Hand-over after the visit to a third-party warehouse operator.

They want a driverless side-reach pallet robot for very narrow aisles. They own their trucks, run them with their own staff and pay for every repair. Labour for night shifts is the reason.

**Load and racking**
- 1,000 kg at a load centre of 600 mm, 1,300 mm sideways reach, 2,000 mm lift.
- The aisle is 1,650 mm clear between rack faces. At its ends there is a 2,100 mm circle to turn in, with the load on.
- Pallets are 1,200 mm along the aisle and 1,000 to 1,200 mm deep, on three runners that point into the rack, with no boards across the bottom. Openings start 100 mm off the pallet's middle. They end at least 355 mm off it, and at least 100 mm above the floor.
- The lowest pallets stand on the floor, straight below the upper ones.

**Building**
- Doors are 2,300 mm high.
- The machine itself may weigh 1,350 kg at most.
- Dry, dusty concrete, with rises and hollows of up to 10 mm.

**Duty**
- At least 1 m/s with load, and a stop within 1.5 m.
- Full load to full height within 20 s.
- 12 hours on one charge. Reckon with 300 W on average. It should find its charger by itself.

**Upkeep and safety**
- Their fitters want to do all repairs on site with hand tools, and to buy wearing parts from the trade.
- People cross the aisles, so ISO 3691-4 applies.

**Business**
- We expect to sell 200 a year. They will pay about 55,000 euros each, so our works cost should stay near 30,000. Nothing in the budget allows for expensive tooling.

How it is built, and by whom, is open.

## Design

**What the aisle decides**

1. **The load never turns in the aisle.** A 1,200 mm square pallet has a diagonal of 1,697 mm, more than the aisle. The robot drives along the aisle (y) and reaches across it (x).

2. **The pallet travels on a deck.** Keeping it on the forks would load the mast all day. I use an E-shaped chassis: the forks sink into two slots and leave the pallet on three prongs, 225 mm above the floor. Guide plates 1,218 mm apart, with flared tops, centre it. The outline is 1,500 mm along the aisle and 1,520 mm across, safety edges included. A 1,500 mm square needs a 2,121 mm circle to turn, so the corners are cut at 45 degrees.

**Holding 1,000 kg outside the chassis**

3. **Legs, not a counterweight.** At full reach the load centre is 1,430 mm from the chassis centre, 830 mm beyond the near casters. That is 830 kg·m. A machine at the 1,350 kg limit gives 1,350 × 0.60 = 810 kg·m, even before its mast moves out. So two legs run out with the mast, each on a 50 mm caster.

4. **Legs and forks share the pallet's openings.** Forks lie 131 to 251 mm off the middle and legs 257 to 337 mm. Their tops, lowered, are at 88 and 85 mm, under the 100 mm limit. The payload puts 9.81 × 780 / 1,335 = 5.7 kN on the leg casters. With the mast's weight I estimate 3.4 kN each. A solid 80 × 65 mm bar then sees 3,400 × 1,155 / 56,300 = 70 MPa. A welded box would be lighter, but sawn bar needs no long seams, which suits the cost aim.

**Getting 2 m of lift through a 2.3 m door**

5. **Two-stage mast.** In a single stage the carriage's upper rollers would stand at 760 + 2,000 = 2,760 mm. An inner mast that rises 1,000 mm, with chains that double it, is 2,050 mm high when down. Payload moment on the carriage rollers, 450 mm apart, is 9.81 × 0.647 = 6.3 kN·m, or about 7 kN a roller. The inner mast's rollers are 620 mm apart and take about 5 kN.

6. **One hydraulic cylinder.** It carries 2 × (1,000 + 125) + 105 = 2,355 kg, or 23.1 kN, with the carriage and inner mast estimated. On a 50 mm bore that is 118 bar; relief is at 140. At 65 mm/s this is 1.5 kW, twice what the 750 W servos used elsewhere give. A screw lift would need another motor, a 1 m screw and a load brake. A check valve and a hose-burst valve hold the load instead. Each chain carries 5.5 kN.

**Reaching without racking or jamming**

7. **One roller a side, free to pitch.** Legs on an uneven floor would fight a mast held by four rollers. Here it stands on two rollers in channels and on its leg casters. A shoe 2 mm under each channel keeps it from tipping back.

8. **Two pinions on one cross shaft.** With one roller a side, a single pinion would let the mast skew. The pinions stand plumb above the rollers, so pitching leaves the mesh alone. One servo through 40:1 gives 2.39 × 40 × 0.9 / 0.04 = 2.15 kN. Rolling an estimated 1,610 kg at 2 % takes 0.32 kN. Each rack holds by the grip of its five M6 screws: 5 × 9 kN × 0.12 = 5.4 kN, against 4 / cos 20° = 4.3 kN if one rack takes the whole 4 kN peak. Dowels would have to be drilled and reamed in place for every new rack.

**Grip on dusty concrete**

9. **Two sprung drive wheels, four casters.** Rigid drive wheels would lift in hollows. Each wheel hangs in a cradle under two springs: 2 × 1.34 kN × 225 / 320 = 1.9 kN, and about 2.05 kN with its own weight. It can rise 11 mm and drop 17 mm.

10. **The same servo again, at 25:1.** It gives 55 N·m rated and 160 N·m peak a wheel. Rolling 2,200 kg at 2 % takes 22 N·m, and a stop at 0.7 m/s² takes 77 N·m. One servo type for three axes means one spare.

**Power, wires and people**

11. A 48 V, 75 Ah battery lies in the near prong behind copper charging contacts, and the computer and both controllers lie in the far prong. Looms cross inside the hollow rear beam. One cable chain in a trough feeds the mast, and two cables run over pulleys beside the lift chains.

12. Three safety scanners, switching edges and four stop buttons feed a two-channel safety controller. Motors brake on a watched ramp before torque is cut.

**Making 200 a year**

- Frames, mast and forks: mostly S355 plate, bar and section, laser cut or sawn, and MAG welded in jigs. Castings would need patterns that the budget lacks. Tabs and notches come with the cut; most screw holes are drilled in jigs.
- Covers: folded DC01 and S235 sheet. Column covers are split into two lengths.
- Racks and pinions: C45, toothed and induction hardened.
- Shafts, sheaves and hubs: turned. The half shafts and sheave axle start as ground bar.
- Bearing blocks: milled 6061-T6, one dowel in a hole and one in a slot, so blocks interchange.
- Guards: routed polycarbonate. Light guides: laser-cut acrylic.
- Bought: servos, reducers, casters, combined rollers, bearings, pivot bushes, cylinder, power pack, chains, battery, drives and sensors.

**Assembly and repair**

1. Weld, straighten and coat the frames, with the racks' seats masked. Bolt in the casters.
2. Raise the drive units from below, and push their pivot pins through.
3. Fit the troughs. Set the racks by gauges, and tighten their screws to 10 N·m.
4. Fit the electrics and looms, then the side covers.
5. Build the mast aside, with its reach drive, cylinder and power pack. Lower in the inner mast with its carriage.
6. Roll the mast in from the open end. Fit end stops, pinions and cable chain.
7. Fit panels, column covers, decks and safety edges. Set the side rollers and the tyre load, then proof load the forks.

For repair, a wheel unit drops out below the raised chassis once its springs are slack, its cables off and its pins drawn. Pinions slide off over notches in the deck beams.

**Verdict against the brief**

What must change below is still to be drawn into the model, and comes before any release.

- 1,000 kg at 600 mm: met in static strength, with 70 MPa in the legs and 4,905 × 600 / 30,800 = 96 MPa in the fork webs, of 325 MPa; weld fatigue has to be worked out, and proof load to be tested.
- Reach 1,300 mm and lift 2,000 mm: met, 595 + 705 mm of mast travel and 2 × 1,000 mm of rise.
- Aisle 1,650 mm: met, 65 mm free each side.
- Turning circle 2,100 mm: met, about 1,900 mm with the largest pallet against one guide.
- Pallet openings: met by size on a level floor, with 12 mm above the forks, 18 mm beside the legs and about 10 mm beside their casters as these swivel. Positioning within these margins is to be tested. Missed where the robot stands on a rise and the pallet in a hollow: that takes 20 mm. Lower forks and legs have to be worked out.
- Doors 2,300 mm: met, 2,050 mm.
- Mass 1,350 kg: met, 1,200 kg.
- Floor, 10 mm: missed as drawn, and to be tested. The wheels' travel covers a single rise or hollow, but not the full 20 mm where one lies beside the other. The cradles must let them move 20 mm each way; room under the springs' yoke, the trough and the lid has to be worked out. The shoes' gap must grow too: it lets the leg casters rise only 2 × 1,335 / 169 = 16 mm. The small leg casters must also prove themselves on sharp edges.
- At least 1 m/s: met, 1.2 m/s, at first 1.0 m/s.
- Stop in 1.5 m: 1.2² / (2 × 0.7) = 1.03 m plus reaction. It needs a friction of 0.38 under the tyres; to be tested on dust. Until then the controller keeps the robot to 1.0 m/s and 0.5 m/s², which takes 1.0 m and a friction of 0.27.
- Lift in 20 s: met, 1,000 / 65 = 15.4 s.
- 12 hours: missed once the battery ages. New, it gives 48 × 75 / 300 = 12.0 h, with no reserve and still to be tested; worn to 80 %, it gives 48 × 60 / 300 = 9.6 h and will need top-ups. It must grow to 100 Ah: 48 × 80 / 300 = 12.8 h when worn to 80 %, for about 12 kg. At the present density it would be 710 × 100 / 75 = 947 mm long in a 900 mm bay, so a denser pack has to be found.
- Finds its charger: contacts and navigation are provided; docking to be tested.
- Repairs with hand tools: missed for roller stubs, which are welded in. Would the buyer accept a welder for the stubs? A new rack is only set and screwed down, with gauges that come with the robot. A tyre needs a press, so spare hubs come with tyres on.
- Wearing parts from the trade: met for tyres, casters, roller rings, bearings and pivot bushes; missed for parts that we make, such as racks and pinions. Catalogue parts must replace these; the mesh's play has to be worked out.
- ISO 3691-4: to be tested. The aisle leaves 65 mm beside the robot, not the 0.5 m that the standard asks where people walk; how will the buyer keep them out? The closed back has no scanner of its own. The robot never drives that way, but its sweep in a turn needs assessing. The back has a safety edge for this, and the controller keeps turns slow enough to stop within its give; a trial must set that speed.
- 30,000 euros: not costed; quotes must settle it before release. Welded plate, trade parts and one servo type serve it.

Weak spots that stay open:
- With the loaded mast at home, the front pair of casters keeps only about 0.25 kN, so the wheel springs can't be set harder. A 10 mm rise under the front wheel adds 0.33 kN and lifts them. Softer springs of equal load, or more weight in front, must cure this.
- The rear casters then carry about 5.2 kN each, of 5.9 kN allowed. One caster's share on an uneven floor has to be worked out, and may call for stronger ones.
- The mast's side play depends on careful setting; the sway at full lift is to be tested.

design.py (build123d, millimetres) builds the pieces and their assembly, and ends with product, the parts list, where each made piece names the folder of its shop programs. Its other words: bodies: what moves as one, the first standing still; joins: how the copies of a body hold; joints: a tree, each at 0 in the pose drawn; stops: copies that meet at the end of a range; loops: pins that close a linkage; couples: gears, screws, belts and cables; rolls: how it runs on the floor; springs: their two ends; cables: drawn only; order: each copy with the way it comes from, and how far; show: about six seconds of the product at work; along: threaded on before the wire is fixed; in_place: wound, tied or threaded where it sits; carries: the load of its use; yearly: how many are made in a year; spec: the ratings, loads, sizes and flows of such a product; drives: what moves each axis; tools: tool points with their payload; unit: two parts of one bought reducer or screw; tolerances: datums, sizes and fits that matter, by piece. Part 1 of 5:

FILE: design.py
"""Side-reach pallet robot for very narrow aisles: 1000 kg, 1300 reach, 2000 lift.

An E-shaped chassis runs along y on two sprung drive wheels and four casters. The mast rolls across it along x, on
two rollers in the chassis and a caster under the tip of each leg. A cylinder raises the inner mast, and two chains raise
the forks twice as far. In transit the pallet lies on the deck.
"""
from collections import namedtuple
from math import acos, asin, atan2, ceil, cos, degrees, hypot, pi, radians, sin, sqrt, tan

from build123d import *


PX, NX, PY, NY, UP, DOWN = (1, 0, 0), (-1, 0, 0), (0, 1, 0), (0, -1, 0), (0, 0, 1), (0, 0, -1)
SIDES = (-1, 1)  # near, far; or front (open end), rear
FOOT = (Align.CENTER, Align.CENTER, Align.MIN)
HEAD = (Align.CENTER, Align.CENTER, Align.MAX)
PITCH = {3: 0.5, 4: 0.7, 5: 0.8, 6: 1, 8: 1.25, 10: 1.5, 12: 1.75, 16: 2}  # ISO 261
CLEAR = {3: 3.4, 4: 4.5, 5: 5.5, 6: 6.6, 8: 9, 10: 11, 12: 13.5}  # ISO 273
PRESS, RUNNING = 0.05, 0.1  # interference of turned pins and bushes; play of a pin in its bush before that is pressed in
BEARING_FIT = 0.02  # a seat is this much under its bearing's outer ring (N7)
SEAM, LEAD_IN = 0.5, 0.5  # gap between covers; chamfer of bores and shaft ends

# ---- Chassis: outline and welded frame
HALF = 750
FACE = 740  # side covers
CORNER = 530  # where the corners are cut at 45 degrees
BACK_W = FACE + CORNER - HALF
GROUND, DECK, LID, PLATE, FLOOR_T = 30, 225, 5, 12, 15
FRAME_TOP, FLOOR_TOP, INSIDE = DECK - LID, GROUND + FLOOR_T, HALF - PLATE
CH_H, CH_W, CH_T, MOUTH = 100, 40, 14, 2  # the channel of all three roller tracks, and its lead-in
RAIL_Y = 360
RAIL_Z = FRAME_TOP - CH_H / 2
WALL_Y, WALL_T, WALL_TOP = RAIL_Y + CH_W, 20, 194
WALL_TABS, WALL_TAB = (-400, 0, 400), 60  # they locate each wall in its floor for welding
BAY_Y = WALL_Y + WALL_T
BEAM_W, BEAM_H, BEAM_T, BEAM_R = 100, 80, 8, 12  # rear box beam
BEAM_X, BEAM_Z = INSIDE - BEAM_W / 2, GROUND + BEAM_H / 2
BULKHEAD_X, BULKHEAD_OUT = 456, 660
SILL_Y, SILL_T, SILL_TOP, SILL_HALF = 683, 15, 110, 520
CASTER_X, CASTER_Y, CASTER_H, CASTER_PLATE, CASTER_ROOM = 600, 518, 150, 15, 192  # as far out as the cut corners allow
Caster = namedtuple("Caster", "d width trail height plate race thread bolts")
MAIN_CASTER = Caster(100, 92, 30, CASTER_H, (132, 106, 12), 92, 10, [(i * 52.5, j * 40) for i in SIDES for j in SIDES])
RISER, RISER_D, LOOM_HIGH, LOOM_LOW = (700, 460), 60, 187, 66  # the looms rise here from the rear beam
POST, POST_D = (718, 506), 16
TOW_EYES = [(s * 432, 195) for s in SIDES]
LIFTING_EYE = (460, 190)  # with the towing eyes, these take the four swivel rings by which the robot is hoisted
LASHINGS = [(s * 160, 188) for s in SIDES]  # threads for the mast's transport lock, each closed by a screw
BUFFER_L, BUFFER_W, BUFFER_H, BUFFER_SCREWS = 40, 25, 60, (-18, 18)  # each takes 30 J in 24 of travel

# ---- Middle prong
MID_W = 124
MID_IN = MID_W - PLATE
MID_FRONT, NOSE_X, NOSE_CUT, NOSE_T, NOSE_FLOOR = -640, -740, 28, 3, 8
NOSE_SLOT, NOSE_HOLE = (67, 93), (-695, 177)  # the third scanner looks out all round the nose
RIBS, REAR_RIB, LID_RIB, LID_RIB_FOOT = (MID_FRONT + 14, -166, 166), 660, 396, 172
LID_W = 47.5
LID_SCREWS = [(x, s * 26) for x in (*RIBS, REAR_RIB) for s in SIDES]
TROUGH_X, TROUGH_L, TROUGH_W, TROUGH_H, TROUGH_T = 305, 730, 62, 24, 3
TROUGH_Y, TROUGH_Z, TROUGH_FRONT = MID_IN - TROUGH_W / 2, FRAME_TOP - TROUGH_H, TROUGH_X - TROUGH_L / 2
TROUGH_SCREWS, CLINCH_HOLE = (RIBS[2], LID_RIB, REAR_RIB), 5.4
TROUGH_LID_SCREWS = [(x, PLATE / 2 - MID_W) for x in (60, 330, 600)]
TROUGH_SIDE_SCREWS = [(x, 210) for x in (-52, -17, 18, 458)]
TIE_MOUNTS, NOSE_TIE_MOUNT = [*[(x, 206) for x in (-184, -87)], *[(x, 181) for x in (-610, -545, 545, 610, 682)]], (-668, 186)
DUCT, DUCT_D = (RISER[0], -TROUGH_Y), 50  # the looms leave the rear beam for the near trough
TRAY_T = 5
TRAY_SCREWS = [(x, s * 80) for x in RIBS[1:] for s in SIDES]

# ---- Covers of the outer prongs, drawn for the far side
SKIN = 2
COVER_TOP = FRAME_TOP - SKIN
SKIRT_T, SKIRT_TOP = 3, 68
SLOT_TOP, SLOT_WRAP = 88, 45  # scanner slot
CREASE, LEAN = 165, 28
EDGE_Y = 712
WING = 307  # length of a corner face
BAND_W = 82
BAND_IN, BAND_END = EDGE_Y - BAND_W, BACK_W + 2
DECK_IN, HATCH_X, HATCH_Y = BAY_Y + 4, BULKHEAD_X - 16, BAND_IN - 6
DECK_BEAM_T, DECK_BEAM_LEG = 8, (135, 165)  # a beam on two legs under each long edge of the deck
ROOF_T, SCANNER_GAP = 3, 46  # a strip roofs the scanner slot and backs the cover's lower edge
DECK_SCREWS = [(s * x, y) for s in SIDES for x, y in ((BULKHEAD_X, 525), (BULKHEAD_X, 588), POST)]
GUIDE_Y, GUIDE_FROM, GUIDE_L, GUIDE_H, GUIDE_T = 609, 85, 415, 68, 5
GUIDE_KNEE, GUIDE_FLARE = 40, 30  # the tops lean out, and centre a pallet that comes down 25 aside
BUMPER_Z, BUMPER_H, BUMPER_T = 43, 34, 10
CORNER_BUMPER, END_BUMPER, BACK_BUMPER, NOSE_BUMPER_WRAP, MITRE = 300, 116, 1036, 28, 22.5
LEAD_D, LEAD_Z, SIDE_LEAD_X, CORNER_LEAD_AT, END_LEAD_Y, NOSE_LEAD_Y = 8, 52, 436, 280, 490, -60  # holes for the leads of these safety edges
LAMP_L, LAMP_H, LAMP_AT, LAMP_Z = 130, 20, 160, 199
TAPE_W, TAPE_T, BAND_TAPE = 10, 2.5, 960  # LED tape
BAND_TAPE_Y = BAND_IN + BAND_W / 2 + 5
BUTTON_HOLE, BUTTON_UP = 22.3, 30  # IEC 60947-5-1 panel hole; distance up the leaning face
STOP_X, RESET_X, SELECTOR_X = -434, -380, -300
ROCKER, SOCKET = (-342, 131), (457, 133)
CONTACT_W, CONTACT_H, CONTACT_T, CONTACT_Z = 114, 66, 5, 127
CONTACT_SCREWS = [(i * 49, j * 25) for i in SIDES for j in SIDES]
BAR_L, BAR_W, BAR_T, BAR_Z, BAR_SCREW = 84, 20, 5, 14, 28
TYPE_PLATE_Z, TYPE_PLATE_T = 93, 1
RAIL_COVER_SCREWS = (-700, -420, -140, 140, 420, 700)
END_STOP_SCREW = 24

# ---- Drive units, drawn for the rear one
WHEEL_X, WHEEL_D, WHEEL_W, HUB_D = 560, 200, 70, 160
AXLE_Z = WHEEL_D / 2
PIVOT_X, PIVOT_D, BUSH_D, BUSH_FLANGE = 240, 20, 23, 1.5  # a flanged bush of the trade, 11.5 long
CLIP_Y, CLIP_GROOVE, CLIP_GROOVE_W, CLIP_COLLAR = MID_W + 0.3, 19, 1.3, 1.5  # DIN 471, outside the walls
PIVOT_HALF = CLIP_Y + CLIP_GROOVE_W + CLIP_COLLAR
BUMP, DROOP, STOP_PIN_X, STOP_PIN_D = 2, 3, 400, 12
ARM_T, ARM_IN = 10, 100
TIE_BAR_W, TIE_BAR_H, TIE_BAR_X, WELD_LAND = 20, 40, PIVOT_X - 30, 8  # a bar closes the cradle ahead of its pivot
MOUNT_X, MOUNT_H = 508, 132
SPRING_X, SPRING_Y, SEAT_T = 465, 74, 10
# 33.6 N/mm, 1.35 kN a spring, 2.05 kN on each tyre. More would lift the front casters when the loaded mast is at home.
SPRING_WIRE, SPRING_D, SPRING_COILS, SPRING_FREE, SPRING_FITTED = 6, 40, 10, 150, 110
SEAT_TOP = GROUND + SEAT_T
SPRING_TOP, GUIDE_R = SEAT_TOP + SPRING_FITTED, SPRING_D / 2 - SPRING_WIRE - 1
YOKE_Z, YOKE_T, YOKE_W = SPRING_TOP + 10, 15, 56
CUP_T, CUP_RECESS, PRELOAD_SCREW = 6, 3, 35  # an M12 screw over each spring sets the tyre's load
PRELOAD_HOLE = 10  # over each of these screws, for its key
GUIDE_SHANK = 12
WHEEL_RATIO, REDUCER_PILOT, REDUCER_OUT, REDUCER_IN, OUTPUT_D = 25, 90, 30, 68, 63
REDUCER_BOLTS = [(54.5 * cos(radians(a)), 54.5 * sin(radians(a))) for a in [22.5 + 45 * k for k in range(8)]]
HUB_BOLTS = [(25 * cos(radians(a)), 25 * sin(radians(a))) for a in range(0, 360, 60)]
HUB_WEB = 14
SERVO_W, SERVO_L, SERVO_FLANGE, SERVO_PILOT, SERVO_SHAFT = 80, 170, 12, 70, 19  # 80 mm servo flange
SERVO_BOLTS = [(i * 45 / sqrt(2), j * 45 / sqrt(2)) for i in SIDES for j in SIDES]
SERVO_PLUGS = (-110, -150)
SERVO_NM, GEAR_YIELD = 2.39, 0.92  # 7.16 Nm peak, 3000 rpm

# ---- Mast: x counts from the centre of the columns
HOME, REACH, REACH_OUT, STROKE = 595, 1300, 315, 1000  # the heel runs 80 past the chassis, to the face of the rack
MAST_X = HOME - REACH_OUT
ROLLER_D, ROLLER_W, ROLLER_GAP, STUB_D, STUB_HOLE, JOURNAL_END = 70.1, 23, 3, 35, 35.25, 24  # combined roller 4.455
SIDE_PLAY = 0.25  # between a side roller and the web of its track
ROLLER_SET = 0.9  # a loaded roller stands this far off its track's middle, against the flange that carries it
SIDE_OUT, SIDE_T = RAIL_Y - ROLLER_GAP, 20
SIDE_IN = SIDE_OUT - SIDE_T
SIDE_Y = SIDE_IN + SIDE_T / 2
INNER_WEB = SIDE_IN - CH_W - ROLLER_GAP
FORK_OUT = INNER_WEB - CH_W - ROLLER_GAP
SIDE_FRONT, SIDE_TOP = -125, 800
ROLLER_END, ROLLER_Y = INSIDE - BUFFER_L - ROLLER_D / 2, SIDE_OUT + ROLLER_GAP + ROLLER_W / 2  # where a roller meets its buffer
# The mast stands on one roller a side (4.5 kN) and on its leg casters, and is free to pitch with the floor. The pinion is plumb above the roller.
REACH_ROLLER = (REACH / 2 - HOME, RAIL_Z - ROLLER_SET)
OVERRUN = ROLLER_END - REACH / 2  # from each working end to its buffer
SHOE_L, SHOE_H, SHOE_T, SHOE_GAP, SHOE_LEAD = 114, 48, 15, 2, 3  # a shoe runs clear under each track, and keeps the mast from tipping back
SHOE_X, SHOE_TOP = SIDE_FRONT + WELD_LAND + SHOE_L / 2, RAIL_Z - CH_H / 2 - SHOE_GAP
# Legs and lowered forks pass in the openings of a three-runner pallet, which end 100 or more above the floor and 355 or more off its middle.
LEG_TIP, LEG_LOW, LEG_TOP, LEG_W, LEG_NOSE_T, LEG_RAMP, LEG_RAMP_ANGLE = -1340, 20, 85, 80, 15, 8, 20
LEG_IN = SIDE_IN - LEG_W
LEG_Y, LEG_END, LEG_CASTER_X = SIDE_IN - LEG_W / 2, -1228, -1280  # 3.4 kN on each caster at rated load
LEG_CASTER = Caster(50, 60, 14, LEG_TOP - LEG_NOSE_T, (76, 76, 8), 70, 8, [(i * 29, j * 29) for i in SIDES for j in SIDES])
TRACK_X, MAST_FOOT, MAST_TOP, TOP_TIE_T = -22, 262, 1975, 25
TOP_TIE_SCREWS = [(TRACK_X + s * (CH_H - CH_T - 2) / 2, SIDE_IN - 9) for s in SIDES]
BRIDGE_FRONT, BRIDGE_T, BRIDGE_TOP = -20, 25, 340
BRIDGE_REAR = BRIDGE_FRONT + BRIDGE_T
COLUMN, COLUMN_FLAT, COLUMN_IN, COLUMN_BEVEL, COLUMN_OUT = 105, 65, 270, 435, 470
COLUMN_FOOT, GUARD_FOOT = 232, 227  # a tongue of the cover reaches lower over the rack, to keep fingers from the pinion
COLUMN_JOINT = 1130  # each cover is two lengths, for the 1250 brake
COVER_SCREW_Y, LOWER_SCREWS, UPPER_SCREWS = 314, (320, 700, 1040), (1290, 1900)
TIE_T, TIE_OUT = 5, COLUMN - SKIN
TIE_IN = TIE_OUT - TIE_T
MIDDLE_TIE, UPPER_TIE, PANEL_FOOT = (980, 1340), (1810, MAST_TOP), 240
PANEL_SCREW_Y, PANEL_SCREWS, PANEL_RAIL_W, PANEL_RAIL_T = 258, (294, 440, 586, 732), 30, 8
PANE_HALF, LOWER_PANE_SCREWS, UPPER_PANE_SCREWS = 290, (843, 937), (1400, 1520, 1640, 1760)  # clear panes keep hands from the inner mast
LOWER_WINDOW, UPPER_WINDOW = (SIDE_TOP, MIDDLE_TIE[0]), (MIDDLE_TIE[1], UPPER_TIE[0])
FRAME_SCREWS = [*[(s * PANEL_SCREW_Y, UPPER_WINDOW[0] - 30) for s in SIDES], *[(k * PANEL_SCREW_Y, UPPER_WINDOW[1] + 30) for k in (-1, 0, 1)]]
PIPE_HOLE, PIPE_ROOM, LOOM_HOLE, LOOM_D = (70, 450), 30, (58, 725), 44
BOX_W, BOX_H, BOX_T, BOX_EDGE, BOX_Z = 72, 105, 16, 2, 1188
BOX_STOP_Z, BOX_RESET_Z = BOX_Z + 20, BOX_Z - 24
BOX_POCKET, BOX_PANEL, BOX_SCREWS = 40, 4, (-27, 27)  # the buttons clamp a panel of 1 to 6
STRIP_W, STRIP_WIDE, STRIP_T, STRIP_FLARE = 30, 86, 3, (1525, 1565)
LOWER_TAPE_Z, UPPER_TAPE_Z, COLUMN_TAPE = 740, 1610, 640
MASTHEAD_Y, MASTHEAD_SCREWS = -405, (-41, 41)  # a flat radio lies on the near column
BRUSH_W, BRUSH_T, BRUSH_H = 18, 12, 20  # a brush at each foot of a column sweeps the rack ahead of the pinion

# ---- Reach drive
MODULE, TEETH, PINION_W, BACKLASH, REACH_RATIO = 2, 40, 18, 0.6, 40  # the backlash leaves 0.8 of depth for tolerances and wear
RACK, RACK_HALF, RACK_SCREWS, RACK_SCREW_Z = 20, 700, (-620, -310, 0, 310, 620), 209
RACK_Z, DOWEL_D, DOWEL_L = FRAME_TOP - RACK, 6, 30  # the rack hangs on the track itself, clear of the wall
RACK_HOLE = 7  # ISO 273 coarse: room to set the rack on its screws
PITCH_Z = FRAME_TOP - MODULE
SHAFT_X, SHAFT_Z, SHAFT_D, SHAFT_THREAD = REACH_ROLLER[0], PITCH_Z + MODULE * TEETH / 2, 25, 14
BLOCK_W, BLOCK_H, BLOCK_T, BLOCK_BORE, BLOCK_SINK, BLOCK_SINK_D = 88, 60, 40, 40, 9, 15
BEARING_D, BEARING_W = 47, 12  # 6005
BLOCK_SEAT = BEARING_D - BEARING_FIT
BLOCK_SCREWS, BLOCK_DOWELS = [(i * 33, j * 18) for i in SIDES for j in SIDES], [(s * 33, 0) for s in SIDES]
BLOCK_DOWEL_OUT, BLOCK_SLOT_L, BLOCK_SLOT_W, BLOCK_SLOT_DEPTH = 12, 10, DOWEL_D + 0.1, 14  # one dowel places the block; the other, in a slot, keeps it level
PINION_GAP, PINION_L, WASHER_T, COUPLING_D, COUPLING_L = 4, 34, 5, 50, 70
PINION_Y = SIDE_OUT + BLOCK_T + PINION_GAP
SHAFT_HALF = PINION_Y + PINION_L  # the washer seats on the shaft; the halves slide in the coupling to take up the end play
KEY_W, KEY_H, KEY_L, KEY_SEAT, KEYWAY = 8, 7, 28, 4, SHAFT_D / 2 + 3.3  # DIN 6885 A
GEARBOX_Y, GEARBOX, GEARBOX_TOP = -188, 84, 114
KEYS = (19, -GEARBOX_Y, PINION_Y + 15)  # for the coupling, the reducer and the pinion
TORQUE_ARM, TORQUE_PAD = 80, 12  # the reducer rides on the shaft; only a soft bush ties it to the bridge
CHAIN_R, CHAIN_W, CHAIN_H, CHAIN_PITCH, CHAIN_LINKS = 78, 50, 24, 46, 21  # cable chain
CHAIN_START, CHAIN_END = TROUGH_FRONT + CHAIN_PITCH, 8  # its first pin on the chassis, and its last on the mast
CHAIN_SCREWS = [(-32, s * 14) for s in SIDES]  # from those pins
CHAIN_Z = TROUGH_Z + TROUGH_T + CHAIN_H / 2

# ---- Lift
RAM_X, RAM_BORE, RAM_ROD, RAM_SEAT_T = -8, 50, 40, 15
RAM_Z, RAM_TOP = BRIDGE_TOP + RAM_SEAT_T, 1840
RAM_BOLTS = [(i * 33, j * 36) for i in SIDES for j in SIDES]
PACK = (-10, 625)
PIPE_D, PIPE_WALL, PIPE_BEND, PIPE_GRIP = 12, 1.5, 36, 8  # DIN 2391 tube in DIN 2353 cutting-ring fittings 12 L
PACK_PORT_Y, PACK_PORT_Z, RAM_PORT_Y = 40, -34, 25
PACK_SCREWS = [(i * 62, j * 48) for i in SIDES for j in SIDES]
INNER_FOOT, INNER_TOP, HEAD_T = 270, 2030, 20
INNER_ROLLERS, INNER_TIE, INNER_TIE_T = (315, 935), (560, 660), 15
CROSSHEAD_W, CROSSHEAD_T, CROSSHEAD_H, HEAD_SCREWS = 110, 70, 130, (-28, 28)
CROSSHEAD_Z, SHEAVE_Z = INNER_TOP - CROSSHEAD_H, 1945
SHEAVE_R, SHEAVE_W, SHEAVE_LIP, SHEAVE_FLANGE, SPACER_L, SLEEVE_D, PULLEY_W = 70, 41, 4, 7, 9, 38, 16
AXLE_D, SHEAVE_BORE, SHEAVE_BEARING_W, RING_GROOVE, RING_GROOVE_W = 30, 62, 16, 65, 2.15  # two 6206 and a DIN 472 ring
BEARINGS_W = SHEAVE_LIP + 2 * SHEAVE_BEARING_W
SHEAVE_IN = CROSSHEAD_W / 2 + SPACER_L - SHEAVE_LIP
SHEAVE_OUT = SHEAVE_IN + BEARINGS_W
LIFT_CHAIN_Y, LIFT_CHAIN_D = SHEAVE_IN + SHEAVE_W / 2, 15
PULLEY_Y, FORK_CABLE_D = SHEAVE_IN + SHEAVE_W + 1 + PULLEY_W / 2, 6
SLEEVE_L, SLEEVE_CAP = PULLEY_Y + PULLEY_W / 2 + 0.5 - SHEAVE_OUT, 6
SHEAVE_AXLE_HALF, AXLE_THREAD = SHEAVE_OUT + 19, 19
ROLLER_STOP = (50, 20, 30)
ANCHOR_T, FIXED_ANCHOR_Z, FORK_ANCHOR_Z = 20, 1000, 560
ANCHOR_STUD, ANCHOR_SET, ANCHOR_PIN = 70, 25, 61  # the stud; heights of clevis and pin over the plate: each anchor takes up 14 of stretch
HEIGHT_ENCODER, ENCODER_SCREWS, DRAW_WIRE_X, WIRE_LUG_T = (170, 310), (-40, 40), 15, 6
SWITCH_L, SWITCH_ASIDE, SWITCH_ROOM = 20, 15, 30  # the limit switches sense the hubs of the rollers, beside the path of the side rollers
REACH_SWITCH = (REACH / 2 - 40, RAIL_Z + SWITCH_ASIDE)  # from 59 before each end the reach creeps
LIFT_SWITCHES = (INNER_ROLLERS[0], INNER_ROLLERS[1] + STROKE - 15)

# ---- Fork carriage
FORK_L, FORK_W, FORK_TOP, FORK_LOW, FORK_T, WEB_T = 1200, 120, 88, 20, 8, 20
FORK_IN = FORK_OUT - FORK_W
FORK_Y = FORK_IN + FORK_W / 2
HEEL, CARRIAGE_W, CARRIAGE_TOP, CARRIAGE_LOW = -125, 275, 680, 240
FORK_TIP, FORK_HEAD, HEEL_R, LIP_W, LIP_T = HEEL - FORK_L, 40, 16, 20, 10
FORK_ROLLERS = (310, 760)
EYE_Z, EYE_SCREWS, HUB_Z, TIP_SCREWS = 280, (-48, 48), 420, (45, 65)
TIP_LEAD_X, TIP_LEAD_D = HEEL + 70, 24
LOAD_CENTRE, PAYLOAD = 600, 1000

# ---- Electrics, drawn for the far prong
SCANNER = (370, 662)
BRACKET_T, BRACKET_HOLE_Z, BRACKET_FOOT, BRACKET_HOLES = 5, 76, 19, (-18, 18)
FLOOR_EYE_X, NOSE_SCANNER_X = 25, -662
BAY_MOUNTS = [(x, y) for x in (-403, 333) for y in (462, 592)]  # battery in the near prong, tray in the far one
BAY_MIDDLE = (-35, 527)
BATTERY = (710, 190, 165)
WELL, WELL_SOCKETS = (150, 70, 60), (-35, 35)  # the battery's switch and charge sockets lie in a well, under the deck
MOUNT_T = 15
TRAY_Z = FLOOR_TOP + MOUNT_T + TRAY_T
BOARD_L, BOARD_W, BOARD_T, SPACER_H = 100, 70, 1.6, 10
BOARD_HOLES = [(i * (BOARD_L / 2 - 5), j * (BOARD_W / 2 - 5)) for i in SIDES for j in SIDES]
BOARD_PLUGS = {"trunk": (-26, 27), "bus 1": (-3, 27), "bus 2": (13, 27), "bus 3": (29, 27), "buttons 1": (-43, 0), "buttons 2": (43, 0),
               "lamp 1": (-31, -27), "lamp 2": (-20, -27), "lamp 3": (-9, -27), "switch 1": (5, -27), "switch 2": (18, -27), "switch 3": (31, -27)}
PRONG_BOARD, MAST_BOARD = (400, 540), (40, 720)
# Units on flanged feet: length, width, height and distance of their two M4 screws
UNITS = {"Servo drive": (140, 90, 34, 152), "Main fuse": (80, 40, 38, 92), "Main contactor": (56, 56, 66, 68), "Power block": (60, 44, 42, 72),
         "Converter": (130, 98, 38, 142), "Navigation computer": (130, 170, 58, 142), "Network switch": (90, 56, 28, 102), "Sensor hub": (90, 32, 20, 102),
         "Second contactor": (56, 56, 66, 68), "Precharge unit": (60, 44, 30, 72)}
PLUG_L, PLUG_H = 22, 8
TRAY_UNITS = {"Main fuse": (295, 520), "Main contactor": (235, 570), "Second contactor": (170, 570), "Precharge unit": (235, 484), "Power block": (170, 484),
              "Converter": (85, 527), "Navigation computer": (-285, 527)}
DIN_RAIL, DIN_RAIL_L = (-85, 527), 190  # EN 60715, 35 x 7.5
WHEEL_DRIVE_X = 112
PANEL_UNITS = {"Servo drive": (-150, 690), "Power block": (175, 680), "Network switch": (-52, 620)}


# ---- Features that many pieces share
def facing(point, way, x=None):
    """The place at point whose z axis points along way."""
    return Plane(origin=point, x_dir=x, z_dir=way).location


def holes(points, way, d, depth):
    """Plain holes that go in along way."""
    with Locations(*[facing(p, way) for p in points]):
        Cylinder(d / 2, depth, align=FOOT, mode=Mode.SUBTRACT)


def tapped(points, way, m, depth):
    """Blind threads, drilled three pitches deeper."""
    holes(points, way, m, depth)
    holes(points, way, m - PITCH[m], depth + 3 * PITCH[m])


def countersunk(points, way, m, depth, threaded=False):
    """Clearance holes, or threads, for ISO 10642 heads."""
    d = m if threaded else CLEAR[m]
    holes(points, way, d, depth)
    with Locations(*[facing(p, way) for p in points]):
        Cone(1.12 * m, d / 2, 1.12 * m - d / 2, align=FOOT, mode=Mode.SUBTRACT)


def reamed(points, way, d, depth):
    """Through holes H7, with a lead-in at each end."""
    holes(points, way, d, depth)
    lead_in(points, way, d)
    lead_in([Vector(p) + Vector(way) * depth for p in points], -Vector(way), d)


def lead_in(points, way, d):
    with Locations(*[facing(p, way) for p in points]):
        Cone(d / 2 + LEAD_IN, d / 2, LEAD_IN, align=FOOT, mode=Mode.SUBTRACT)


def block(xs, ys, zs, mode=Mode.ADD):
    """A box between two values on each axis."""
    with Locations(tuple((a + b) / 2 for a, b in (xs, ys, zs))):
        Box(*(abs(b - a) for a, b in (xs, ys, zs)), mode=mode)


def studs(points, way, d, length):
    """Round bosses that stand out along way."""
    with Locations(*[facing(p, way) for p in points]):
        Cylinder(d / 2, length, align=FOOT)


def outline(*corners):
    """A sketch through corners (x, y), or (x, y, r) where the corner is rounded."""
    with BuildSketch() as s:
        Polygon(*[c[:2] for c in corners], align=None)
        for x, y, r in [c for c in corners if len(c) == 3]:
            fillet(s.vertices().sort_by_distance((x, y, 0))[0], r)
    return s.sketch


def both_sides(*half):
    """The corners of an outline that is symmetric about x = 0, from those of one half."""
    return [*half, *[(-c[0], *c[1:]) for c in reversed(half)]]


def folded(path, t, r):
    """The section of a bent sheet. One face follows path, the metal lies to its left, r is the inner radius."""
    points = [Vector(*p) for p in path]
    ways = [(b - a).normalized() for a, b in zip(points, points[1:])]
    left = [Vector(-w.Y, w.X) for w in ways]
    face, back = [path[0]], [tuple(points[0] + left[0] * t)[:2]]
    for p, a, b in zip(points[1:], left, left[1:]):
        q, hollow = p + (a + b) * (t / (1 + a.dot(b))), a.cross(b).Z > 0
        face.append((p.X, p.Y, r + t * hollow))
        back.append((q.X, q.Y, r + t * (not hollow)))
    return outline(*face, path[-1], tuple(points[-1] + left[-1] * t)[:2], *reversed(back))


def turned(*corners):
    """The half section (radius, z) of a round piece, ready to revolve about z."""
    return Plane.XZ * outline(*corners)


def channel_section():
    """Roller track: the web's back on y = 0, open toward +y."""
    return outline(*both_sides((CH_H / 2, 0), (CH_H / 2, CH_W), (CH_H / 2 - CH_T, CH_W), (CH_H / 2 - CH_T, CH_T)))


def mouth(end):
    """The lead-in for the rollers, round the inside of a track's end face."""
    chamfer([e for e in end.edges() if abs(e.center().X) < CH_H / 2 - CH_T + 1 and e.center().Y > CH_T - 1], MOUTH)


def on_wing(s, inset=0):
    """The point s along the cut corner, inset from its outer face."""
    return CORNER + (s - inset) / sqrt(2), FACE - (s + inset) / sqrt(2)


def inside_corner(y, inset=0):
    """The x at which the cut corner, inset from its outer face, crosses y."""
    return CORNER + FACE - inset * sqrt(2) - y


SLOPE = Plane(origin=(0, FACE, CREASE), x_dir=NX, z_dir=(0, cos(radians(LEAN)), sin(radians(LEAN))))  # outside of the leaning face
WING_FACE = Plane(origin=(CORNER, FACE, 0), x_dir=(-1, 1, 0), z_dir=(1, 1, 0))  # outside of the corner face


def on_slope(x):
    """The place of a button on the leaning face."""
    return SLOPE.location * Pos(-x, BUTTON_UP)


# ---- Chassis frame
def make_back_plate():
    with BuildPart() as p:
        block((0, PLATE), (-BACK_W, BACK_W), (GROUND, DECK))
        holes([(0, y, z) for y, z in TOW_EYES], PX, 16, PLATE)  # M16, for towing eyes
        holes([(0, -END_LEAD_Y, LEAD_Z)], PX, LEAD_D, PLATE)
        countersunk([(PLATE, s * ROLLER_Y, RAIL_Z + z) for s in SIDES for z in BUFFER_SCREWS], NX, 6, PLATE)
        countersunk([(PLATE, y, z) for y, z in LASHINGS], NX, 8, PLATE, threaded=True)
    return p.part


def make_rear_beam():
    with BuildPart() as p:
        with BuildSketch(Plane.XZ):
            RectangleRounded(BEAM_W, BEAM_H, BEAM_R)
            RectangleRounded(BEAM_W - 2 * BEAM_T, BEAM_H - 2 * BEAM_T, BEAM_R - BEAM_T, mode=Mode.SUBTRACT)
        extrude(amount=WALL_Y, both=True)
        holes([(DUCT[0] - BEAM_X, DUCT[1], BEAM_H / 2)], DOWN, DUCT_D, BEAM_T)
    return p.part


def make_prong_floor():
    edge = FACE - SKIRT_T
    with BuildPart() as p:
        extrude(outline(*both_sides((INSIDE, WALL_Y), (INSIDE, inside_corner(INSIDE, SKIRT_T)), (inside_corner(edge, SKIRT_T), edge, 10))), FLOOR_T, UP)
        with Locations(*[(x, WALL_Y, 0) for x in WALL_TABS]):
            Box(WALL_TAB + 0.4, 2 * WALL_T, FLOOR_T, align=FOOT, mode=Mode.SUBTRACT)
        holes([(s * CASTER_X, CASTER_Y, 0) for s in SIDES], UP, CASTER_ROOM, FLOOR_T)
        holes([(x, y, 0) for x, y in BAY_MOUNTS], UP, 8, FLOOR_T)
        holes([(SCANNER[0] + x, SCANNER[1] - BRACKET_FOOT, 0) for x in BRACKET_HOLES], UP, 5, FLOOR_T)
        holes([(PRONG_BOARD[0] + b, PRONG_BOARD[1] + a, 0) for a, b in BOARD_HOLES], UP, 3, FLOOR_T)
    return p.part


def make_prong_wall():
    with BuildPart() as p:
        a, b, top = RISER[0] - 32, RISER[0] + 24, GROUND + BEAM_H - BEAM_T
        side = outline((-INSIDE, FLOOR_TOP), (a, FLOOR_TOP), (a, top, 12), (b, top, 12), (b, FLOOR_TOP), (INSIDE, FLOOR_TOP), (INSIDE, WALL_TOP), (-INSIDE, WALL_TOP))
        extrude(Plane.XZ * side, WALL_T / 2, both=True)
        with Locations(*[(x, 0, GROUND) for x in WALL_TABS]):
            Box(WALL_TAB, WALL_T, FLOOR_T, align=FOOT)
        with BuildSketch(Plane.XZ), Locations(*[(s * REACH_SWITCH[0], WALL_TOP) for s in SIDES]):  # room for a socket on the switch's nut
            SlotCenterToCenter(2 * (WALL_TOP - REACH_SWITCH[1]), SWITCH_ROOM, rotation=90)
        extrude(amount=WALL_T, both=True, mode=Mode.SUBTRACT)
    return p.part


def make_reach_channel():
    """It lies along z, with its top toward +x."""
    with BuildPart() as p:
        extrude(channel_section(), INSIDE, both=True)
        for k in (0, -1):
            mouth(p.faces().sort_by(Axis.Z)[k])
        tapped([(CH_H / 2, CH_W / 2, z) for z in RAIL_COVER_SCREWS], NX, 5, 9)
        tapped([(RACK_SCREW_Z - RAIL_Z, 0, z) for z in RACK_SCREWS], PY, 6, 12)
        holes([(REACH_SWITCH[1] - RAIL_Z, 0, s * REACH_SWITCH[0]) for s in SIDES], PY, 12, CH_T)  # M12 x 1
        for s in SIDES:
            tapped([(k * (CH_H - CH_T) / 2, CH_W - END_STOP_SCREW, s * INSIDE) for k in SIDES], (0, 0, -s), 6, 15)
    return p.part


def make_bulkhead():
    with BuildPart() as p:
        extrude(Plane.YZ * outline((BAY_Y, FLOOR_TOP), (SILL_Y, FLOOR_TOP), (SILL_Y, SILL_TOP), (BULKHEAD_OUT, SILL_TOP, 8), (BULKHEAD_OUT, COVER_TOP), (BAY_Y, COVER_TOP)), PLATE / 2, both=True)
        with BuildSketch(Plane.YZ), Locations((RISER[1] + 4, LOOM_HIGH)):
            RectangleRounded(72, 38, 10)
        extrude(amount=PLATE, both=True, mode=Mode.SUBTRACT)
        tapped([(0, y, COVER_TOP) for x, y in DECK_SCREWS if x == BULKHEAD_X], DOWN, 5, 11)
    return p.part


def make_caster_plate():
    near = BULKHEAD_X + PLATE / 2
    with BuildPart() as p:
        extrude(outline((near, BAY_Y), (INSIDE, BAY_Y), (INSIDE, BACK_W), (INSIDE + BACK_W - 640, 640), (near, 640)), CASTER_PLATE / 2, both=True)
        holes([(CASTER_X + x, CASTER_Y + y, -CASTER_PLATE / 2) for x, y in MAIN_CASTER.bolts], UP, CLEAR[10], CASTER_PLATE)
        holes([(*RISER, -CASTER_PLATE / 2)], UP, RISER_D, CASTER_PLATE)
    return p.part


def make_deck_post():
    height = COVER_TOP - CASTER_H - CASTER_PLATE
    with BuildPart() as p:
        Cylinder(POST_D / 2, height, align=FOOT)
        tapped([(0, 0, height)], DOWN, 5, 11)
    return p.part


def make_prong_end():
    """The rack's brush sweeps out through its notch."""
    with BuildPart() as p:
        side = outline((WALL_Y, GROUND), (BACK_W, GROUND), (BACK_W, DECK), (DECK_IN, DECK), (DECK_IN, FRAME_TOP - 2, 2), (WALL_Y, FRAME_TOP - 2))
        extrude(Plane.YZ * side, PLATE / 2, both=True)
        holes([(-PLATE / 2, *LIFTING_EYE)], PX, 16, PLATE)  # M16
        holes([(-PLATE / 2, END_LEAD_Y, LEAD_Z)], PX, LEAD_D, PLATE)
    return p.part


def make_sill():
    a, b = SCANNER[0] - SCANNER_GAP, SCANNER[0] + SCANNER_GAP
    with BuildPart() as p:
        side = outline((-SILL_HALF, FLOOR_TOP), (SILL_HALF, FLOOR_TOP), (SILL_HALF, SILL_TOP), (b, SILL_TOP), (b, 56, 4), (a, 56, 4), (a, SILL_TOP), (-SILL_HALF, SILL_TOP))
        extrude(Plane.XZ * side, SILL_T, PY)
        with BuildSketch(Plane.XZ.offset(-SILL_T)), Locations((SIDE_LEAD_X, FLOOR_TOP)):
            SlotCenterToCenter(2 * (LEAD_Z - FLOOR_TOP), 2 * LEAD_D, rotation=90)
        extrude(amount=SILL_T, mode=Mode.SUBTRACT)
    return p.part


def make_slot_roof():
    with BuildPart() as p:
        block((-SILL_HALF, SCANNER[0] - SCANNER_GAP), (SILL_Y + SILL_T, FACE - SKIN - SEAM), (0, ROOF_T))
    return p.part


def deck_beam(depth, *top):
    """A beam on two legs, from bulkhead to bulkhead. top gives the corners of its upper edge from the right to the middle."""
    (a, b), end, low = DECK_BEAM_LEG, BULKHEAD_X - PLATE / 2, COVER_TOP - depth
    return Plane.XZ * outline(*both_sides((a, low, 8), (a, FLOOR_TOP), (b, FLOOR_TOP), (b, low, 8), (end, low), (end, COVER_TOP), *top))


def make_outer_deck_beam():
    with BuildPart() as p:
        extrude(deck_beam(22), DECK_BEAM_T, PY)
    return p.part


def make_inner_deck_beam():
    """Its notches let a key reach the rack's screws, and a pinion slide off its shaft."""
    with BuildPart() as p:
        extrude(deck_beam(42, (HATCH_X - 2, COVER_TOP), (HATCH_X - 2, FRAME_TOP)), DECK_BEAM_T, PY)
        with BuildSketch(Plane.XZ):
            with Locations(*[(x, FRAME_TOP) for x in RACK_SCREWS[1:-1]]):
                SlotCenterToCenter(2 * (FRAME_TOP - RACK_SCREW_Z), 16, rotation=90)
            with Locations(*[(s * (MAST_X + SHAFT_X), FRAME_TOP) for s in SIDES]):
                RectangleRounded(50, 12, 3)
        extrude(amount=DECK_BEAM_T, both=True, mode=Mode.SUBTRACT)
    return p.part


def make_skirt():
    with BuildPart() as p:
        extrude(folded(both_sides(on_wing(WING - 1), (CORNER, FACE)), SKIRT_T, SKIRT_T), SKIRT_TOP - GROUND, UP)
        holes([(SIDE_LEAD_X, FACE, LEAD_Z - GROUND)], NY, LEAD_D, SKIRT_T)
        x, y = on_wing(CORNER_LEAD_AT)
        for s in SIDES:
            holes([(s * x, y, LEAD_Z - GROUND)], (-s, -1, 0), LEAD_D, SKIRT_T)
    return p.part


def middle_wall(side):
    """A wall of the middle prong. Its screws are sunk in the face along which the fork passes."""
    out, way, beam = side * PLATE / 2, (0, -side, 0), INSIDE - BEAM_W
    with BuildPart() as p:
        shape = outline((MID_FRONT, GROUND), (beam, GROUND), (beam, GROUND + BEAM_H, 6), (INSIDE, GROUND + BEAM_H), (INSIDE, FRAME_TOP), (MID_FRONT, FRAME_TOP))
        extrude(Plane.XZ * shape, PLATE / 2, both=True)
        reamed([(s * PIVOT_X, out, AXLE_Z) for s in SIDES], way, PIVOT_D, PLATE)  # in line, after welding
        countersunk([(x, out, z) for x, z in TROUGH_SIDE_SCREWS + TIE_MOUNTS], way, 4, PLATE)
        holes([(s * STOP_PIN_X, out, AXLE_Z) for s in SIDES], way, STOP_PIN_D, PLATE)  # M12
    return p.part


def make_near_middle_wall():
    with BuildPart() as p:
        add(middle_wall(-1))
        tapped([(x, 0, FRAME_TOP) for x, _ in TROUGH_LID_SCREWS], DOWN, 4, 9)
    return p.part


def make_far_middle_wall():
    return middle_wall(1)


def rib_outline(foot):
    """A rib across the middle prong, notched for both troughs."""
    notch = MID_IN - TROUGH_W - 1
    return Plane.YZ * outline(*both_sides((MID_IN, foot), (MID_IN, TROUGH_Z), (notch, TROUGH_Z, 3), (notch, FRAME_TOP)))


def trough_threads():
    tapped([(0, s * TROUGH_Y, TROUGH_Z) for s in SIDES], DOWN, 4, 11)


def make_middle_rib():
    with BuildPart() as p:
        extrude(rib_outline(GROUND + TRAY_T), PLATE / 2, both=True)
        with BuildSketch(Plane.YZ), Locations((0, 135)):
            RectangleRounded(150, 90, 20)
        extrude(amount=PLATE, both=True, mode=Mode.SUBTRACT)
        tapped([(0, y, FRAME_TOP) for _, y in LID_SCREWS[:2]], DOWN, 5, 13)
        tapped([(0, y, GROUND + TRAY_T) for _, y in TRAY_SCREWS[:2]], UP, 5, 11)
        trough_threads()
    return p.part


def make_rear_rib():
    with BuildPart() as p:
        extrude(rib_outline(GROUND + BEAM_H), PLATE / 2, both=True)
        tapped([(0, y, FRAME_TOP) for _, y in LID_SCREWS[:2]], DOWN, 5, 13)
        trough_threads()
    return p.part


def make_lid_rib():
    with BuildPart() as p:
        extrude(rib_outline(LID_RIB_FOOT), PLATE / 2, both=True)
        trough_threads()
    return p.part


def nose_section():
    half = [(MID_FRONT, MID_W), (NOSE_X + NOSE_CUT, MID_W), (NOSE_X, MID_W - NOSE_CUT)]
    return folded([*half, *[(x, -y) for x, y in reversed(half)]], NOSE_T, NOSE_T)


def make_nose():
    with BuildPart() as p:
        extrude(Plane.XY.offset(NOSE_SLOT[1]) * nose_section(), FRAME_TOP - NOSE_SLOT[1], UP)
        for s in SIDES:
            holes([(NOSE_HOLE[0], s * MID_W, NOSE_HOLE[1])], (0, -s, 0), 14, NOSE_T)
            countersunk([(NOSE_TIE_MOUNT[0], s * MID_W, NOSE_TIE_MOUNT[1])], (0, -s, 0), 4, NOSE_T)
    return p.part


def make_nose_skirt():
    with BuildPart() as p:
        extrude(Plane.XY.offset(GROUND) * nose_section(), NOSE_SLOT[0] - GROUND, UP)
        holes([(NOSE_X, NOSE_LEAD_Y, LEAD_Z)], PX, LEAD_D, NOSE_T)
    return p.part


def make_nose_floor():
    front, side, cut = NOSE_X + NOSE_T, MID_W - NOSE_T, NOSE_CUT + 2
    half = [(RIBS[0] - PLATE / 2, MID_IN), (MID_FRONT, MID_IN), (MID_FRONT, side), (front + cut, side), (front, side - cut)]
    with BuildPart() as p:
        extrude(outline(*half, *[(x, -y) for x, y in reversed(half)]), NOSE_FLOOR, UP)
        holes([(NOSE_SCANNER_X + BRACKET_FOOT, y, 0) for y in BRACKET_HOLES], UP, 5, NOSE_FLOOR)
    return p.part


def make_middle_deck():
    rear, inner = TROUGH_FRONT - 2, LID_W + 1
    with BuildPart() as p:
        extrude(outline((NOSE_X, inner), (rear, inner), (rear, MID_W), (NOSE_X + NOSE_CUT, MID_W), (NOSE_X, MID_W - NOSE_CUT)), LID / 2, both=True)
        holes([(-SPRING_X, SPRING_Y, -LID / 2)], UP, PRELOAD_HOLE, LID)  # for a key on the preload screw
    return p.part


# ---- Lids, covers and trim of the chassis
def make_middle_lid():
    necks = (TROUGH_FRONT + TROUGH_L + 2, INSIDE - 12)  # the far one clears the loop of the cable chain
    near, far = [[(NOSE_X, s * LID_W), (neck, s * LID_W, 1.5), (neck, s * MID_W, 2), (INSIDE - SEAM, s * MID_W)] for s, neck in zip(SIDES, necks)]
    with BuildPart() as p:
        extrude(outline(*near, *reversed(far)), LID, UP)
        countersunk([(x, y, LID) for x, y in LID_SCREWS], DOWN, 5, LID)
    return p.part


def make_trough():
    w = TROUGH_W / 2
    with BuildPart() as p:
        extrude(Plane.YZ * folded([(-w, TROUGH_H), (-w, 0), (w, 0), (w, TROUGH_H)], TROUGH_T, TROUGH_T), TROUGH_L / 2, both=True)
        countersunk([(x - TROUGH_X, 0, TROUGH_T) for x in TROUGH_SCREWS], DOWN, 4, TROUGH_T)
        holes([(CHAIN_START - TROUGH_X + x, y, 0) for x, y in CHAIN_SCREWS], UP, CLINCH_HOLE, TROUGH_T)
        holes([(x - TROUGH_X, -w, z - TROUGH_Z) for x, z in TROUGH_SIDE_SCREWS], PY, 4, TROUGH_W)
        with BuildSketch(), Locations((SPRING_X - TROUGH_X, 0)):  # for a key on the preload screw, on either side
            SlotCenterToCenter(2 * (TROUGH_Y - SPRING_Y), PRELOAD_HOLE, rotation=90)
        extrude(amount=TROUGH_T, mode=Mode.SUBTRACT)
    return p.part


def make_trough_lid():
    """It lies flush over the looms in the near trough."""
    with BuildPart() as p:
        block((TROUGH_FRONT - 1, TROUGH_FRONT + TROUGH_L + 1), (-MID_W, -LID_W - 1), (0, LID))
        countersunk([(x, y, LID) for x, y in TROUGH_LID_SCREWS], DOWN, 4, LID)
    return p.part

def make_rack():
    top, root, step = RACK, RACK - 2.25 * MODULE, pi * MODULE
    wide, narrow = [step / 4 + BACKLASH / 4 + k * MODULE * tan(radians(20)) for k in (1, -1.25)]
    with BuildPart() as p:
        teeth = [corner for x in rack_gaps() for corner in ((x - wide, top), (x - narrow, root), (x + narrow, root), (x + wide, top))]
        side = Face(Wire.make_polygon([(-RACK_HALF, 0), (-RACK_HALF, top), *teeth, (RACK_HALF, top), (RACK_HALF, 0)]))
        extrude(Plane.XZ.offset(RACK / 2) * side, RACK, PY, clean=False)
        holes([(x, RACK / 2, RACK_SCREW_Z - RACK_Z) for x in RACK_SCREWS], NY, RACK_HOLE, RACK)
    return p.part


def rack_gaps():
    """The middles of the rack's tooth gaps; one lies under the pinion."""
    places = [MAST_X + SHAFT_X + k * pi * MODULE for k in range(-250, 250)]
    return [x for x in places if abs(x) < RACK_HALF - 2 * MODULE]


def make_rail_cover():
    with BuildPart() as p:
        Box(2 * (INSIDE - SEAM), CH_W - 1, LID, align=FOOT)
        countersunk([(x, 0, LID) for x in RAIL_COVER_SCREWS], DOWN, 5, LID)
    return p.part


def make_end_stop():
    """It is countersunk from both faces, to fit either track."""
    high, y, z = DECK - RAIL_Z, SIDE_OUT + SHOE_T + SHOE_GAP, 1 - CH_H / 2
    notch = [(RAIL_Y, z, 2), (y, z, 2), (y, -high)]  # the tilt shoe passes here
    with BuildPart() as p:
        extrude(Plane.YZ * outline(*notch, (WALL_Y - SEAM, -high), (WALL_Y - SEAM, high), (RAIL_Y, high, 4)), PLATE / 2, both=True)
        for face, way in ((-PLATE / 2, PX), (PLATE / 2, NX)):
            countersunk([(face, RAIL_Y + END_STOP_SCREW, s * (CH_H - CH_T) / 2) for s in SIDES], way, 6, PLATE)
            countersunk([(face, ROLLER_Y, h) for h in BUFFER_SCREWS], way, 6, PLATE)
    return p.part


def side_cover():
    """One blank: an upright face, a face that leans in above it, and a wing round each corner."""
    relief, run = 4, tan(radians(LEAN))
    rise = (COVER_TOP - CREASE) / cos(radians(LEAN))
    start = CREASE - relief
    with BuildPart() as p:
        extrude(Plane.XY.offset(SLOT_TOP) * folded(both_sides(on_wing(relief), (CORNER, FACE)), SKIN, SKIN), start - SLOT_TOP, UP)
        bend = [(FACE, start), (FACE, CREASE), (FACE - relief * sin(radians(LEAN)), CREASE + relief * cos(radians(LEAN)))]
        extrude(Plane.YZ * folded(bend, SKIN, SKIN), CORNER - relief, both=True)
        flare = [(CORNER - relief, relief), (CORNER + relief * sin(radians(LEAN)) - 1.5, relief + 1), (CORNER + rise * sin(radians(LEAN)) - 1.5, rise)]
        extrude(SLOPE * outline(*both_sides(*flare)), SKIN, -SLOPE.z_dir)
        wing = outline((-relief, SLOT_TOP), (-SLOT_WRAP, SLOT_TOP), (-SLOT_WRAP - 12, SKIRT_TOP + SEAM), (-WING, SKIRT_TOP + SEAM), (-WING, COVER_TOP),
                       (-(COVER_TOP - CREASE) * run * sqrt(2) - 2, COVER_TOP), (-relief, CREASE + 2.5))
        wing -= outline(*[(-LAMP_AT + i * (LAMP_L + 1) / 2, LAMP_Z + j * (LAMP_H + 1) / 2, 5) for i, j in ((-1, -1), (1, -1), (1, 1), (-1, 1))])
        mirror(extrude(WING_FACE * wing, SKIN, -WING_FACE.z_dir), about=Plane.YZ)
        holes([on_slope(x).position for x in (STOP_X, RESET_X)], -SLOPE.z_dir, BUTTON_HOLE, SKIN)
    return p.part


def make_far_cover():
    with BuildPart() as p:
        add(side_cover())
        holes([(SOCKET[0], FACE, SOCKET[1])], NY, BUTTON_HOLE, SKIN)
    return p.part


def make_near_cover():
    with BuildPart() as p:
        add(side_cover())
        holes([on_slope(SELECTOR_X).position], -SLOPE.z_dir, BUTTON_HOLE, SKIN)
        holes([(x, FACE, CONTACT_Z + z) for x, z in CONTACT_SCREWS], NY, CLEAR[4], SKIN)
        with BuildSketch(Plane.XZ.offset(-FACE)):
            with Locations(ROCKER):
                Rectangle(11.4, 30.4)
            with Locations((0, CONTACT_Z)):
                RectangleRounded(80, 50, 5)
        extrude(amount=SKIN, mode=Mode.SUBTRACT)
    return p.part


def make_top_frame():
    end = INSIDE - SEAM
    with BuildPart() as p:
        extrude(outline(*both_sides((HATCH_X, HATCH_Y, 6), (HATCH_X, DECK_IN), (end, DECK_IN), (end, BAND_END), (inside_corner(BAND_END), BAND_END), (inside_corner(EDGE_Y), EDGE_Y))), SKIN, UP)
        with BuildSketch(), Locations((0, BAND_TAPE_Y)):
            RectangleRounded(BAND_TAPE + 20, TAPE_W + 4, 3)
        extrude(amount=SKIN, mode=Mode.SUBTRACT)
        holes([(x, y, 0) for x, y in DECK_SCREWS], UP, CLEAR[5], SKIN)
    return p.part


def make_light_band():
    with BuildPart() as p:
        half = [(inside_corner(BAND_IN, BAND_W), BAND_IN, 3), (inside_corner(BAND_END, BAND_W), BAND_END), (inside_corner(BAND_END), BAND_END), (inside_corner(EDGE_Y), EDGE_Y, 3)]
        extrude(outline(*both_sides(*half)), LID, UP)
    return p.part


def make_deck():
    end, edge, step, inset = INSIDE - SEAM, BAND_IN - 1, BAND_END - 1, BAND_W + 1
    with BuildPart() as p:
        extrude(outline(*both_sides((end, DECK_IN), (end, step), (inside_corner(step, inset), step), (inside_corner(edge, inset), edge, 3))), LID, UP)
        countersunk([(x, y, LID) for x, y in DECK_SCREWS], DOWN, 5, LID)
    return p.part


def make_guide_plate():
    """The face that guides the pallet stands on y = 0."""
    top = ((GUIDE_H - GUIDE_KNEE) * tan(radians(GUIDE_FLARE)), GUIDE_H)
    with BuildPart() as p:
        extrude(Plane.YZ * folded([top, (0, GUIDE_KNEE), (0, 0)], GUIDE_T, GUIDE_T), GUIDE_L, PX)
        with Locations(*[Pos(x, *top) * Rot(-GUIDE_FLARE, 0, 0) for x in (60, GUIDE_L - 60)]):
            Box(10, 4 * GUIDE_T, 36, mode=Mode.SUBTRACT)
    return p.part


def make_type_plate():
    with BuildPart() as p:
        with BuildSketch():
            RectangleRounded(84, 56, 4)
        extrude(amount=TYPE_PLATE_T)
    return p.part


def make_contact_plate():
    with BuildPart() as p:
        with BuildSketch():
            RectangleRounded(CONTACT_W, CONTACT_H, 4)
        extrude(amount=CONTACT_T)
        countersunk([(x, y, CONTACT_T) for x, y in CONTACT_SCREWS], DOWN, 4, CONTACT_T)
        holes([(i * BAR_SCREW, j * BAR_Z, 0) for i in SIDES for j in SIDES], UP, CLEAR[5], CONTACT_T)
    return p.part


def make_contact_bar():
    with BuildPart() as p:
        with BuildSketch():
            RectangleRounded(BAR_L, BAR_W, 3)
        extrude(amount=BAR_T)
        countersunk([(s * BAR_SCREW, 0, BAR_T) for s in SIDES], DOWN, 5, BAR_T)
    return p.part


# ---- Carriers of the electrics
def make_electrics_tray():
    (mx, my), w = BAY_MIDDLE, 94
    with BuildPart() as p:
        extrude(Plane.YZ * folded([(-w, 28), (-w, 0), (w, 0), (w, 28)], TRAY_T, TRAY_T), 385, both=True)
        holes([(x - mx, y - my, 0) for x, y in BAY_MOUNTS], UP, CLEAR[8], TRAY_T)
        holes([(x - mx, y - my + s * UNITS[name][3] / 2, 0) for name, (x, y) in TRAY_UNITS.items() for s in SIDES], UP, 4, TRAY_T)
        holes([(DIN_RAIL[0] - mx + s * (DIN_RAIL_L / 2 - 8), DIN_RAIL[1] - my, 0) for s in SIDES], UP, 4, TRAY_T)
    return p.part


def make_drive_tray():
    with BuildPart() as p:
        with BuildSketch():
            RectangleRounded(2 * RIBS[2] + 24, 2 * (MID_IN - 1), 6)
            Circle(32, mode=Mode.SUBTRACT)  # the floor camera looks through here
        extrude(amount=TRAY_T)
        holes([(x, y, 0) for x, y in TRAY_SCREWS], UP, CLEAR[5], TRAY_T)
        holes([(i * WHEEL_DRIVE_X, j * UNITS["Servo drive"][3] / 2, 0) for i in SIDES for j in SIDES], UP, 4, TRAY_T)
        holes([(x, FLOOR_EYE_X + BRACKET_FOOT, 0) for x in BRACKET_HOLES], UP, 5, TRAY_T)
    return p.part


def make_sensor_bracket():
    """The sensor is screwed to the face y = 0; the foot points away from it."""
    with BuildPart() as p:
        extrude(Plane.YZ * folded([(-BRACKET_FOOT - 10, 0), (0, 0), (0, BRACKET_HOLE_Z + 12)], BRACKET_T, BRACKET_T), 28, both=True)
        holes([(x, -BRACKET_FOOT, 0) for x in BRACKET_HOLES], UP, CLEAR[5], BRACKET_T)
        holes([(x, 0, BRACKET_HOLE_Z) for x in BRACKET_HOLES], NY, CLEAR[5], BRACKET_T)
    return p.part


def make_output_board():
    with BuildPart() as p:
        Box(BOARD_L, BOARD_W, BOARD_T, align=FOOT)
        holes([(x, y, 0) for x, y in BOARD_HOLES], UP, 3.2, BOARD_T)
    return p.part


# ---- Drive unit
def make_cradle_plate():
    with BuildPart() as p:
        with BuildSketch():
            Rectangle(2 * ARM_IN, MOUNT_H)
        extrude(amount=PLATE)
        holes([(0, 0, 0)], UP, REDUCER_PILOT, PLATE)
        lead_in([(0, 0, 0)], UP, REDUCER_PILOT)
        holes([(x, y, 0) for x, y in REDUCER_BOLTS], UP, CLEAR[5], PLATE)
    return p.part
